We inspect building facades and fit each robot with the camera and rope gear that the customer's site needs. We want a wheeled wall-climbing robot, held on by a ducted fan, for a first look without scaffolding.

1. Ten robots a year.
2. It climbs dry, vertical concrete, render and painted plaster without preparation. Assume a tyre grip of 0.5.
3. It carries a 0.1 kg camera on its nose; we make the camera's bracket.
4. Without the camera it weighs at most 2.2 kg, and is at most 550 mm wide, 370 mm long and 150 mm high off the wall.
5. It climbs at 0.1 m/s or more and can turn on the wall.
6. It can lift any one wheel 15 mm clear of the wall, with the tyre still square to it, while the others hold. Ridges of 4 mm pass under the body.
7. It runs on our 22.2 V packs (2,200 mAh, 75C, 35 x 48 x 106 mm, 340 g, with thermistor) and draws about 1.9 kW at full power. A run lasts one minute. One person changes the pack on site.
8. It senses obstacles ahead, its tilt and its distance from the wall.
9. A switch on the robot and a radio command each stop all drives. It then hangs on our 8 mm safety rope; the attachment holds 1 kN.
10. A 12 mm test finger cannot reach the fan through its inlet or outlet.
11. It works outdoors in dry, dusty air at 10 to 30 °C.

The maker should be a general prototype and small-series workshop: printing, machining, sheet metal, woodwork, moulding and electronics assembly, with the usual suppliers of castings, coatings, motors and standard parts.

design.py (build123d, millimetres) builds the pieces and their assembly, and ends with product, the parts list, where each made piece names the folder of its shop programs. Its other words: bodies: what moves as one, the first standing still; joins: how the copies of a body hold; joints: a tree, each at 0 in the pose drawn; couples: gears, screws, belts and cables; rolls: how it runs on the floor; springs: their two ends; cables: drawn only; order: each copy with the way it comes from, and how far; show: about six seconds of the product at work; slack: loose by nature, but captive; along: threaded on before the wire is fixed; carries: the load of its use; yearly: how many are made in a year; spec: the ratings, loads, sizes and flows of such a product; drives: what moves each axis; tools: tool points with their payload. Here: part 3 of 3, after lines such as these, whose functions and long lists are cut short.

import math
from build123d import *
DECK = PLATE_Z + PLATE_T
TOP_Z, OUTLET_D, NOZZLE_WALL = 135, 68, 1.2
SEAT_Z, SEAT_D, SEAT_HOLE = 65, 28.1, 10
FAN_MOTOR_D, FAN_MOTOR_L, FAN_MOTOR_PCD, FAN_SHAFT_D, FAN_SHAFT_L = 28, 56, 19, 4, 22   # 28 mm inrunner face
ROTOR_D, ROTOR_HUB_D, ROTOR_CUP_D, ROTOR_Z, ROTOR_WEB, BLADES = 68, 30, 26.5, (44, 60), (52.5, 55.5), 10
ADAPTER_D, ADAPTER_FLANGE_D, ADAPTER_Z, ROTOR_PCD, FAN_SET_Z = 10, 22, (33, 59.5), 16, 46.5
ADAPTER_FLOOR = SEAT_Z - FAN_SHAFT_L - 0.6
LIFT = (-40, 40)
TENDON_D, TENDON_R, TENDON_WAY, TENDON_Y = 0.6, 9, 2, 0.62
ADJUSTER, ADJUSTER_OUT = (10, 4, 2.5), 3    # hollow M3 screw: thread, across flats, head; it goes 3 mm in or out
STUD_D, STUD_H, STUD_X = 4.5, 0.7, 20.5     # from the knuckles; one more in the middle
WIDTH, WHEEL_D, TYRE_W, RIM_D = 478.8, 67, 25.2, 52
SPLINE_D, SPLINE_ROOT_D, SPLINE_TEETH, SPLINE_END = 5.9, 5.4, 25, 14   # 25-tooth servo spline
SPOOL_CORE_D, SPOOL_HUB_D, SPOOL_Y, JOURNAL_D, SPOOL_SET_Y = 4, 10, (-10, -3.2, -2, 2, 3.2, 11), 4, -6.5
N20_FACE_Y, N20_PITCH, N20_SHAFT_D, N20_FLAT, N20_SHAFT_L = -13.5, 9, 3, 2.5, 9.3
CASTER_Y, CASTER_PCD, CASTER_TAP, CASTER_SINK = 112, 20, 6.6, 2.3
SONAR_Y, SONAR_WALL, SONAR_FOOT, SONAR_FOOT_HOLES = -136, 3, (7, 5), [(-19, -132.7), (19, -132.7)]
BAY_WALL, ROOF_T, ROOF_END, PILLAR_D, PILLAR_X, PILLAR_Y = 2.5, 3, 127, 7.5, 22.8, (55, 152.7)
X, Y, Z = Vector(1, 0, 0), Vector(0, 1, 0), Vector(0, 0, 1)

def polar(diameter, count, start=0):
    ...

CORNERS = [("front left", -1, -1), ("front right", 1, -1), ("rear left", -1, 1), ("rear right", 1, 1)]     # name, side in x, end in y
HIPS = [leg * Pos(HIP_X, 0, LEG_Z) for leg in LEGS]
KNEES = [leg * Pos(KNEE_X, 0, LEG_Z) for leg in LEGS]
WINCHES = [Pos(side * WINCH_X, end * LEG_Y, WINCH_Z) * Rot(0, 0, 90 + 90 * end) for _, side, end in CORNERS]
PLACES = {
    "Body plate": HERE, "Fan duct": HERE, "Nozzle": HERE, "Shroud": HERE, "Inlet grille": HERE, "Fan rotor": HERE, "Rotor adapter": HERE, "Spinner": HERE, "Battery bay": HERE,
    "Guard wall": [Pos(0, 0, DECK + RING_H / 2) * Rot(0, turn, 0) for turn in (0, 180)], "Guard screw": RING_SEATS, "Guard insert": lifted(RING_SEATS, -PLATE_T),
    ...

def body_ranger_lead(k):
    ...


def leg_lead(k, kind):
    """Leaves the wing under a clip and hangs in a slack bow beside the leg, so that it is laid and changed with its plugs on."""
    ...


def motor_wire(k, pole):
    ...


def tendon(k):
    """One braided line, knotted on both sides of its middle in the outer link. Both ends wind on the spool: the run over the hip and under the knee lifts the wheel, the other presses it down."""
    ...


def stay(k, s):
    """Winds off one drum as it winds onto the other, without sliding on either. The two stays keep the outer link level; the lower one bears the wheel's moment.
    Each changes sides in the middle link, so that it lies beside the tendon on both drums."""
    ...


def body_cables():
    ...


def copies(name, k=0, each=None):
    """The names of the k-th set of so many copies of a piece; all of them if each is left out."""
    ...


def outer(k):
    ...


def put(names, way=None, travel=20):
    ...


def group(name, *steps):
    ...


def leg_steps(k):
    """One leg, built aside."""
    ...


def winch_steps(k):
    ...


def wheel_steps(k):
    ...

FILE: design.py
def made(name, material, finish):
    return {name: {"folder": name.lower().replace(" ", "_"), "material": material, "finish": finish}}


def bought(what, **parts):
    """The parts of one bought unit: name = (material, finish, grams, tapped holes...)."""
    return {name.replace("_", " "): {"bought": what, "material": material, "finish": finish, "grams": grams, **({"threads": threads} if threads else {})}
            for name, (material, finish, grams, *threads) in parts.items()}


def thread(d, start, end):
    return {"male": False, "d": d, "pitch": {1.6: 0.35, 2.5: 0.45, 3: 0.5, 6: 0.75}[d], "from": list(start), "to": list(end)}


FOUR, LILAC = range(len(CORNERS)), "#b4b9d2 plastic"
SPOOL_RATIO = 2 * TENDON_R / ((SPOOL_CORE_D + TENDON_D) / 2)         # spool degrees for one at the hip and one back at the knee
GEARMOTOR = {"rated": 0.2, "peak": 0.25, "speed": 155}               # 1000:1 on 5 V: N m at 0.33 A and at the board's limit of 0.39 A, and degrees a second
TENDON_YIELD = 0.63                                                  # greased, at a friction of 0.15: the tendon slides over 66 degrees, the loaded stay over 38, and the spool in its bores
SUCTION = 46
# Under it the legs and their lines give about 12 mm, and press down by 13 degrees until the rangers read that gap; robot and payload weigh 20 N, so the tyres need a friction of 0.44.
# Every screw of the fan, the spools, the wheels and the pivot pins takes medium threadlocker.
STANDARD = {"ISO10642 M3x12": ["Tab screw", "Post screw", "Guard screw", "Bay screw", "Housing screw"], "ISO7380 M3x16": ["Caster screw", "Pin screw"], "ISO4762 M2x8": ["Clip screw"],
            "ISO7380 M3x8": ["Flange screw", "Gate screw", "Fan motor screw"], "ISO7380 M3x6": ["Servo screw"], "ISO4762 M3x25": ["Wheel screw"], "ISO4762 M3x10": ["Spinner screw"],
            "ISO4762 M2.5x6": ["Rotor screw", "Bracket screw"], "ISO4762 M2.5x12": ["Board screw"], "ISO4762 M2x5": ["Ranger screw", "Unit screw"], "ISO4762 M1.6x3": ["Gearmotor screw"],
            "ISO4762 M1.6x6": ["Ultrasonic screw"], "ISO4032 M1.6": ["Ultrasonic nut"], "ISO4026 M2.5x4": ["Spool set screw"], "ISO4026 M3x3": ["Adapter set screw"],
            "INSERT M3x4": [f"{name} insert" for name in ("Tab", "Post", "Guard", "Bay", "Gate", "Pin", "Servo", "Flange", "Housing")], "INSERT M3x5": ["Stay insert"],
            "INSERT M2.5x4": ["Bracket insert", "Board insert"], "INSERT M2x3": ["Ranger insert", "Unit insert", "Clip insert"], "ISO4035 M6x0.75": ["Switch nut"]}
PLATE_INSERTS = copies("Flange insert", 0, 4) + copies("Bracket insert") + copies("Board insert") + copies("Ranger insert", 1, 8) + copies("Clip insert")
FAN_PARTS = ["Fan motor shaft-1", "Rotor adapter-1", "Adapter set screw-1", "Fan rotor-1", *copies("Rotor screw"), "Spinner-1", "Spinner screw-1"]

product = {
    "name": "Wall-climbing ducted-fan robot with four tendon legs",
    "yearly": 10,
    "pieces": {
        **made("Body plate", "plywood", "#a4a4a4 paint"), **made("Guard wall", "PETG", "#a4a4a4 plastic"), **made("Lead clip", "PETG", "#a4a4a4 plastic"),
        **made("Fan duct", "aluminium 6061-T6", "aluminium"), **made("Nozzle", "ASA", "#c8c8c8 plastic"),
        **made("Shroud", "PLA", "white plastic"), **made("Inlet grille", "PLA", "white plastic"),
        **made("Root link", "PETG", LILAC), **made("Middle link", "PETG", LILAC), **made("Outer link A", "PETG", LILAC), **made("Outer link B", "PETG", LILAC),
        **made("Leg cover", "rubber NR", "#3a3a3a rubber"), **made("Pivot pin", "aluminium 6061-T6", "aluminium"),
        **made("Coupler", "aluminium 6061-T6", "aluminium"), **made("Wheel rim", "PETG", "#dcd21e plastic"),
        **made("Motor bracket", "PETG", "#dedede plastic"), **made("Spool", "aluminium 6061-T6", "aluminium"), **made("Spool post", "PETG", "#a4a4a4 plastic"),
        **made("Caster spacer", "PETG", LILAC), **made("Ultrasonic housing", "PETG", LILAC), **made("Control board", "FR4", "green plastic"),
        **made("Battery bay", "PETG", "#a4a4a4 plastic"), **made("Battery gate", "PETG", "#a4a4a4 plastic"),
        **bought("brushless motor 2856, 2200 rpm/V, 22.2 V 1900 W", Fan_motor_shaft=("steel", "steel", 7),
                 Fan_motor=("aluminium", "black paint", 163, *[thread(3, (x, y, 0), (x, y, 6)) for x, y in polar(FAN_MOTOR_PCD, 4)])),
        # rotor, adapter and spinner are sold as one set, balanced together to G6.3 and marked so that they go back as balanced
        **bought("ten-blade rotor of a balanced rotor set for a 70 mm ducted fan", Fan_rotor=("PA6-GF30", "black plastic", 12)),
        **bought("spinner of that rotor set", Spinner=("aluminium", "aluminium", 11.6)),
        **bought("4 mm shaft adapter of that rotor set", Rotor_adapter=("aluminium", "aluminium", 8, thread(3, (0, 0, ADAPTER_Z[0]), (0, 0, ADAPTER_FLOOR - 1)),
                                                                        thread(3, (0, ADAPTER_D / 2, FAN_SET_Z), (0, 1, FAN_SET_Z)),
                                                                        *[thread(2.5, (x, y, ROTOR_WEB[1]), (x, y, ADAPTER_Z[1])) for x, y in polar(ROTOR_PCD, 2)])),
        **bought("ball bearing 6700 open, 10 x 15 x 3, greased", Bearing_inner_ring=("steel", "steel", 0.5), Bearing_outer_ring=("steel", "steel", 0.9)),
        **bought("cable adjuster M3 x 10, hollow, with a nylon locking patch", Stay_adjuster=("steel", "steel", 0.6, {**thread(3, (0, 0, 0), (0, 0, -ADJUSTER[0])), "male": True})),
        **bought("crimped stop sleeve for 1 mm wire rope, 4 x 3.5", Stay_sleeve=("copper", "copper", 0.3)),
        **bought("continuous-rotation servo, standard size, 5 V, 15 kg cm", Servo=("ABS", LILAC, 52), Servo_plug=("PA6", "black plastic", 0.3),
                 Servo_output=("brass", "brass", 3, thread(3, (0, 0, SPLINE_END), (0, 0, SPLINE_END - 7)))),
        **bought("model-car tyre 67 x 25 for a 52 mm rim", Tyre=("rubber", "#2a2a2a rubber", 20)),
        **bought("micro gear motor N20, 1000:1, 6 V", Gearmotor=("steel", "#262626 plastic", 5.5), Gearmotor_shaft=("steel", "steel", 0.7),
                 Gearbox=("brass", "brass", 4.8, *[thread(1.6, (s * N20_PITCH / 2, N20_FACE_Y, 0), (s * N20_PITCH / 2, N20_FACE_Y - 2.2, 0)) for s in (-1, 1)])),
        **bought("ball caster, 1 inch plastic ball", Caster_ball=("acetal (POM)", "#707070 plastic", 10),
                 Caster=("ABS", "#505050 plastic", 7, *[thread(3, (x, y, 0), (x, y, -CASTER_TAP)) for x, y in polar(CASTER_PCD, 3, 90)])),
        **bought("ultrasonic ranger HC-SR04, 5 V", Ultrasonic_board=("FR4", "#1818b4 plastic", 4), Ultrasonic_transducer=("aluminium", "black paint", 2), Ultrasonic_crystal=("steel", "steel", 0.5)),
        **bought("laser ranger module VL53L0X, 5 V, I2C", Laser_ranger=("FR4", "#3c2878 plastic", 1.3)),
        **bought("inertial sensor module MPU-6050, 5 V, I2C", Inertial_unit=("FR4", "#1818b4 plastic", 2)),
        **bought("radio receiver module 2.4 GHz, 5 V, serial, with telemetry", Radio_receiver=("FR4", "black plastic", 2)),
        **bought("nylon spacer 5 x 2.7 x 7", Board_spacer=("PA6", "white plastic", 0.1)),
        **bought("double-sided foam tape 1.5 mm", Foam_pad=("foam", "black foam", 0.1)),
        **bought("self-adhesive foam pad", Battery_pad=("foam", "black foam", 0.4)), **bought("self-adhesive foam strip", Side_pad=("foam", "black foam", 0.1)),
        **bought("lithium-polymer battery 6S 22.2 V 2200 mAh 75C with thermistor and balance lead", Battery=("ABS", "#30343c plastic", 340)),      # pouch cells in a sleeve
        **bought("brushless speed controller 6S 100 A, opto-coupled, with 4 mm motor sockets and the battery's low-voltage protection", Speed_controller=("aluminium", "black paint", 70)),
        **bought("power module 6S with XT90 sockets, 100 A fuse, 120 A anti-spark MOSFET switch, current and voltage sensors, 5 V 1 A output and an outlet fused at 5 A",
                 Power_module=("aluminium", "#b8281e paint", 45)),
        **bought("XT90 plug", Main_plug=("PA6", "#dcb41e plastic", 7)), **bought("bullet plug 4 mm, sleeved", Phase_plug=("brass", "black plastic", 1.5)),
        **bought("switching regulator 6S to 5 V 12 A, current limited", Regulator=("aluminium", "#1e50a0 paint", 28)),
        **bought("toggle switch 30 V 10 A, M6 x 0.75 neck", Stop_switch=("PA6", "black plastic", 4, {**thread(6, (0, 0, 5), (0, 0, -ROOF_T)), "male": True})),
        **bought("servo tester 5 V with throttle knob", Servo_tester=("ABS", "#1e50a0 plastic", 10)),
        **{name: {"bought": size} for size, names in STANDARD.items() for name in names},
    },
    "bodies": {
        "frame": ["Body plate-1"],
        "fan": FAN_PARTS,
        **{f"{CORNERS[k][0]} {body}": parts for k in FOUR for body, parts in {
            "middle link": [f"Middle link-{k + 1}", f"Leg cover-{k + 1}", *[c for piece in ("Pivot pin", "Pin screw", "Pin insert") for c in copies(piece, k, 2)],
                            *copies("Bearing inner ring", k, 4)],
            "outer link": [outer(k), *copies("Bearing outer ring", 2 * k + 1, 2), f"Servo-{k + 1}", f"Servo plug-{k + 1}", f"Laser ranger-{k + 1}", *copies("Servo screw", k, 4),
                           *copies("Servo insert", k, 4), *copies("Ranger screw", k, 2), *copies("Ranger insert", k, 2), *copies("Stay sleeve", k + 4, 2)],
            "wheel": [f"{piece}-{k + 1}" for piece in ("Tyre", "Wheel rim", "Coupler", "Servo output", "Wheel screw")],
            "spool": [f"{piece}-{k + 1}" for piece in ("Spool", "Gearmotor shaft", "Spool set screw")]}.items()},
        "front ball": ["Caster ball-1"], "rear ball": ["Caster ball-2"],
    },
    "joins": [
        *[[insert, holder, "press"] for holder, inserts in {
            "Shroud-1": copies("Flange insert", 1, 4), "Ultrasonic housing-1": copies("Housing insert"),
            "Battery bay-1": copies("Bay insert") + copies("Gate insert") + copies("Unit insert"),
            **{f"Guard wall-{k + 1}": copies("Guard insert", k, 2) for k in (0, 1)},
            **{f"Root link-{k + 1}": [*copies("Tab insert", k, 4), *copies("Stay insert", k, 2), *copies("Bearing outer ring", 2 * k, 2)] for k in FOUR},
            **{f"Middle link-{k + 1}": copies("Pin insert", k, 2) for k in FOUR}, **{f"Spool post-{k + 1}": copies("Post insert", k, 2) for k in FOUR},
            **{outer(k): [*copies("Servo insert", k, 4), *copies("Ranger insert", k, 2), *copies("Bearing outer ring", 2 * k + 1, 2)] for k in FOUR}}.items() for insert in inserts],
        *[[insert, "Body plate-1", "glue"] for insert in PLATE_INSERTS],       # set in epoxy
        *[[f"Tyre-{k + 1}", f"Wheel rim-{k + 1}", "glue"] for k in FOUR],
        ["Nozzle-1", "Fan duct-1", "glue"], ["Inlet grille-1", "Shroud-1", "glue"],
        # the pads are self-adhesive
        *[[pad, "Body plate-1", "glue"] for pad in ("Battery pad-1", *copies("Foam pad"))], ["Inertial unit-1", "Foam pad-1", "glue"], ["Radio receiver-1", "Foam pad-2", "glue"],
        *[[pad, "Battery bay-1", "glue"] for pad in ("Battery pad-2", *copies("Side pad", 0, 3))], ["Side pad-4", "Battery gate-1", "glue"],
    ],
    "joints": [
        {"name": "fan", "type": "hinge", "on": "frame", "moves": "fan", "at": [0, 0, SEAT_Z], "axis": [0, 0, 1]},
        *[joint for k, (name, side, _) in enumerate(CORNERS) for joint in (
            {"name": f"{name} hip", "type": "hinge", "on": "frame", "moves": f"{name} middle link", "at": list(HIPS[k].position), "axis": [0, -side, 0], "range": list(LIFT)},
            {"name": f"{name} knee", "type": "hinge", "on": f"{name} middle link", "moves": f"{name} outer link", "at": list(KNEES[k].position), "axis": [0, -side, 0],
             "range": [-LIFT[1], -LIFT[0]]},
            {"name": f"{name} wheel", "type": "hinge", "on": f"{name} outer link", "moves": f"{name} wheel", "at": list(PLACES["Tyre"][k].position), "axis": [1, 0, 0]},
            {"name": f"{name} spool", "type": "hinge", "on": "frame", "moves": f"{name} spool", "at": list(WINCHES[k].position), "axis": [0, -side, 0]})],
        *[{"name": f"{end} caster", "type": "ball", "on": "frame", "moves": f"{end} ball", "at": list(ball.position), "axis": [0, 0, 1], "slack": True}
          for end, ball in zip(("front", "rear"), PLACES["Caster ball"])],
    ],
    # the spool sets hip minus knee through the tendon; the stays make the knee undo the hip's turn
    "couples": [couple for k, (name, *_) in enumerate(CORNERS) for couple in (
        {"follows": f"{name} spool", "drive": f"{name} hip", "ratio": SPOOL_RATIO, "cable": True},
        {"follows": f"{name} knee", "drive": f"{name} hip", "ratio": -1, "cable": True})],
    # each rubber cover is its leg's return spring, caught on the root link's and the outer link's studs
    "springs": [{"copy": f"Leg cover-{k + 1}", "from": ["frame", list((HIPS[k] * Pos(-STUD_X, 0, 0)).position)],
                 "to": [f"{name} outer link", list((KNEES[k] * Pos(STUD_X, 0, 0)).position)]} for k, (name, *_) in enumerate(CORNERS)],
    "drives": [
        {"joint": "fan", "by": ["Fan motor-1", "Fan motor shaft-1"], "rated": 0.32, "peak": 0.36, "speed": 48000 * 6},
        *[drive for k, (name, *_) in enumerate(CORNERS) for drive in (
            # in a climb the lower wheels bear 12.5 N, and with one wheel lifted two bear up to 23 N: with the cover, that asks 0.55 and 0.97 N m of the hip, 0.17 and 0.34 of the servo
            {"joint": f"{name} hip", "by": [f"Gearbox-{k + 1}", f"Gearmotor shaft-{k + 1}"], "rated": round(GEARMOTOR["rated"] * SPOOL_RATIO * TENDON_YIELD, 2),
             "peak": round(GEARMOTOR["peak"] * SPOOL_RATIO * TENDON_YIELD, 2), "speed": round(GEARMOTOR["speed"] / SPOOL_RATIO)},
            {"joint": f"{name} wheel", "by": [f"Servo-{k + 1}", f"Servo output-{k + 1}"], "rated": 0.45, "peak": 1.47, "speed": 330})],
    ],
    "tools": [{"on": "Body plate-1", "at": [0, SONAR_Y - SONAR_WALL - 5, DECK], "payload_kg": 0.1}],
    "carries": [{"on": ["Fan duct-1"], "newtons": SUCTION}],        # part of it acts on the shroud, which hangs on the duct's flange
    "rolls": {"along": [0, -1, 0], "wheels": [[f"{name} wheel", f"Tyre-{k + 1}"] for k, (name, *_) in enumerate(CORNERS)]},
    # Rails
    #   22.2 V, 86 A    battery, AWG 10 pair, XT90, power module (100 A fuse, sensors, main switch), XT90, AWG 10 pair, speed controller, three plugged AWG 10 leads, fan motor
    #   22.2 V, 2.5 A   power module (behind the main switch, 5 A fuse), two-core lead, regulator
    #   5 V, 12 A       drives: regulator, AWG 16 pair, board J1 (10 A); with all eight motors stalled they take 4 x 2 + 4 x 0.39 = 9.6 A
    #   5 V, 1 A        logic, 0.3 A: power module (ahead of the main switch), six-core lead, 0.5 A resettable fuse, Nano, sensors, receiver, servo tester; the drives' rail backs it up
    # Stop
    #   the main switch conducts only while the Nano's RUN output reaches it through the stop switch: either one cuts fan, wheels and tendons, and the logic stays on
    #   out of reach, the transmitter's stop drops RUN by radio; the robot then hangs on its safety rope, tied through the eye in the plate's nose
    #   after a stop the speed controller arms again only at idle throttle
    # Battery
    #   the Nano reads its current, voltage and temperature and sends them to the transmitter; at 3.6 V a cell, 0.8 Ah drawn (33 s), 50 C or a lost link it warns and drives down
    #   a run so ends within 70 s and warms the pack by about 30 K; only at 3.2 V a cell does the speed controller fade the fan out
    # From the control board
    #   fan             a Nano pulse output, by a two-core lead to the speed controller; the servo tester's knob gives the Nano the set point, by a three-core lead
    #   wheel servos    0.4 A each climbing, 2 A stalled: a 2 A resettable fuse and a Nano pulse output each, by a three-core AWG 24 lead along the leg
    #   tendon motors   a MOSFET bridge and two AWG 26 wires each; by a shunt the Nano holds each to 0.39 A, which the gearbox bears at a stop; the rangers close each leg's loop
    #   laser rangers   one TCA9548A channel each, by four-core leads: four along the legs, four to the wings
    #   inertial unit   the Nano's I2C bus; ultrasonic ranger: one Nano pin; receiver: its serial port; four-core leads
    #   power module    RUN out, current on A6, pack voltage on A7, the pack's thermistor on an MCP3221, by the six-core lead
    # Every four-pin socket has ground on pin 1 and 5 V on pin 2; the ultrasonic lead takes its pins 2, 4, 3, 1 to the HC-SR04's VCC, TRIG, ECHO, GND
    "cables": [*[tendon(k) for k in FOUR], *[stay(k, s) for k in FOUR for s in (1, -1)],
               *[leg_lead(k, kind) for k in FOUR for kind in ("servo", "leg ranger")], *[motor_wire(k, pole) for k in FOUR for pole in (-1, 1)],
               *[body_ranger_lead(k) for k in FOUR], *body_cables()],
    "order": [
        put("Body plate-1"), put(PLATE_INSERTS, Z, 10),
        *[step for k in (0, 1) for step in (group(f"guard {k + 1}", put(f"Guard wall-{k + 1}"), put(copies("Guard insert", k, 2), -Z, 8)), put(f"@guard {k + 1}", Z, 10))],
        put(copies("Guard screw"), -Z, 16),
        put(copies("Caster spacer"), -Z), put(copies("Caster") + copies("Caster ball"), -Z), put(copies("Caster screw"), Z), put("Battery pad-1", Z),
        *[step for k in FOUR for step in winch_steps(k)],
        group("bay", put("Battery bay-1"), put(copies("Bay insert"), -Z, 8), put(copies("Gate insert"), Y, 8), put(copies("Unit insert", 0, 2), Z, 6),
              put(copies("Unit insert", 1, 2), -X, 6), put(copies("Unit insert", 1, 4), X, 6), put("Stop switch-1", -Z, 20), put("Switch nut-1", Z, 20), put("Battery pad-2", -Z, 60),
              put("Side pad-1", X, 10), put("Side pad-2", -X, 10), put("Side pad-3", Y, 10),
              put("Speed controller-1", Z), put("Power module-1", -X), put(["Regulator-1", "Servo tester-1"], X),
              put(copies("Unit screw", 0, 2), Z), put(copies("Unit screw", 1, 2), -X), put(copies("Unit screw", 1, 4), X)),
        put("@bay", Z, 60), put(copies("Bay screw"), -Z, 16),
        *[step for k in FOUR for step in (*leg_steps(k), put(f"@{CORNERS[k][0]} leg", Z, 50), put(copies("Tab screw", k, 4), -Z, 16), *wheel_steps(k))],
        group("fan", put("Fan duct-1"), put(["Fan motor-1", "Fan motor shaft-1"], Z, 60), put(copies("Fan motor screw"), -Z, 35), put("Rotor adapter-1", -Z, 30),
              put("Adapter set screw-1", Y, 25), put("Fan rotor-1", -Z, 35), put(copies("Rotor screw"), -Z, 25), put("Spinner-1", -Z, 20), put("Spinner screw-1", -Z, 20)),
        put("@fan", Z, 100), put(copies("Flange screw", 0, 4), Z, 50),
        group("shroud", put("Shroud-1"), put("Inlet grille-1", -Z, 15), put(copies("Flange insert", 1, 4), Z, 8)), put("@shroud", -Z, 50), put(copies("Flange screw", 1, 4), Z, 50),
        put("Nozzle-1", Z, 45), put(copies("Phase plug"), -Y, 10), put("Main plug-1", Z, 30),
        put(copies("Laser ranger", 1, 4), Z), put(copies("Ranger screw", 1, 8), Z), put(copies("Foam pad"), Z), put(["Inertial unit-1", "Radio receiver-1"], Z),
        put(copies("Board spacer"), Z), put("Control board-1", Z), put(copies("Board screw"), Z), put(copies("Lead clip"), Z), put(copies("Clip screw"), Z),
        group("sonar", put("Ultrasonic housing-1"), put(copies("Housing insert"), -Z, 8), put(["Ultrasonic board-1", *copies("Ultrasonic transducer"), "Ultrasonic crystal-1"], Y),
              put(copies("Ultrasonic screw"), -Y, 15), put(copies("Ultrasonic nut"), Y, 10)),
        put("@sonar", -Y, 30), put(copies("Housing screw"), -Z, 16),
        put("Battery-1", Y, 110), group("gate", put("Battery gate-1"), put("Side pad-4", -Y, 10)), put("@gate", Y), put(copies("Gate screw"), Y), put("Main plug-2", Z, 30),
    ],
    "show": [
        {"move": {"fan": -1080, "roll": 50}, "seconds": 0.7},
        {"move": {"fan": -3960, "roll": 110, "front left hip": 35}, "seconds": 1.8},
        {"move": {"fan": -6840, "roll": 170, "front left hip": 0, "front right hip": 35}, "seconds": 1.8},
        {"move": {"fan": -9720, "roll": 230, "front right hip": 0, "rear right hip": 20}, "seconds": 1.8},
        {"move": {"fan": -11340, "roll": 265, "rear right hip": 0, "rear left hip": 20}, "seconds": 1},
        {"move": {"fan": -12960, "roll": 300, "rear left hip": 0}, "seconds": 1},
    ],
    "spec": {"size": [WIDTH, None, TOP_Z], "grams": 1950, "volts": 22.2, "watts": 1906},
}
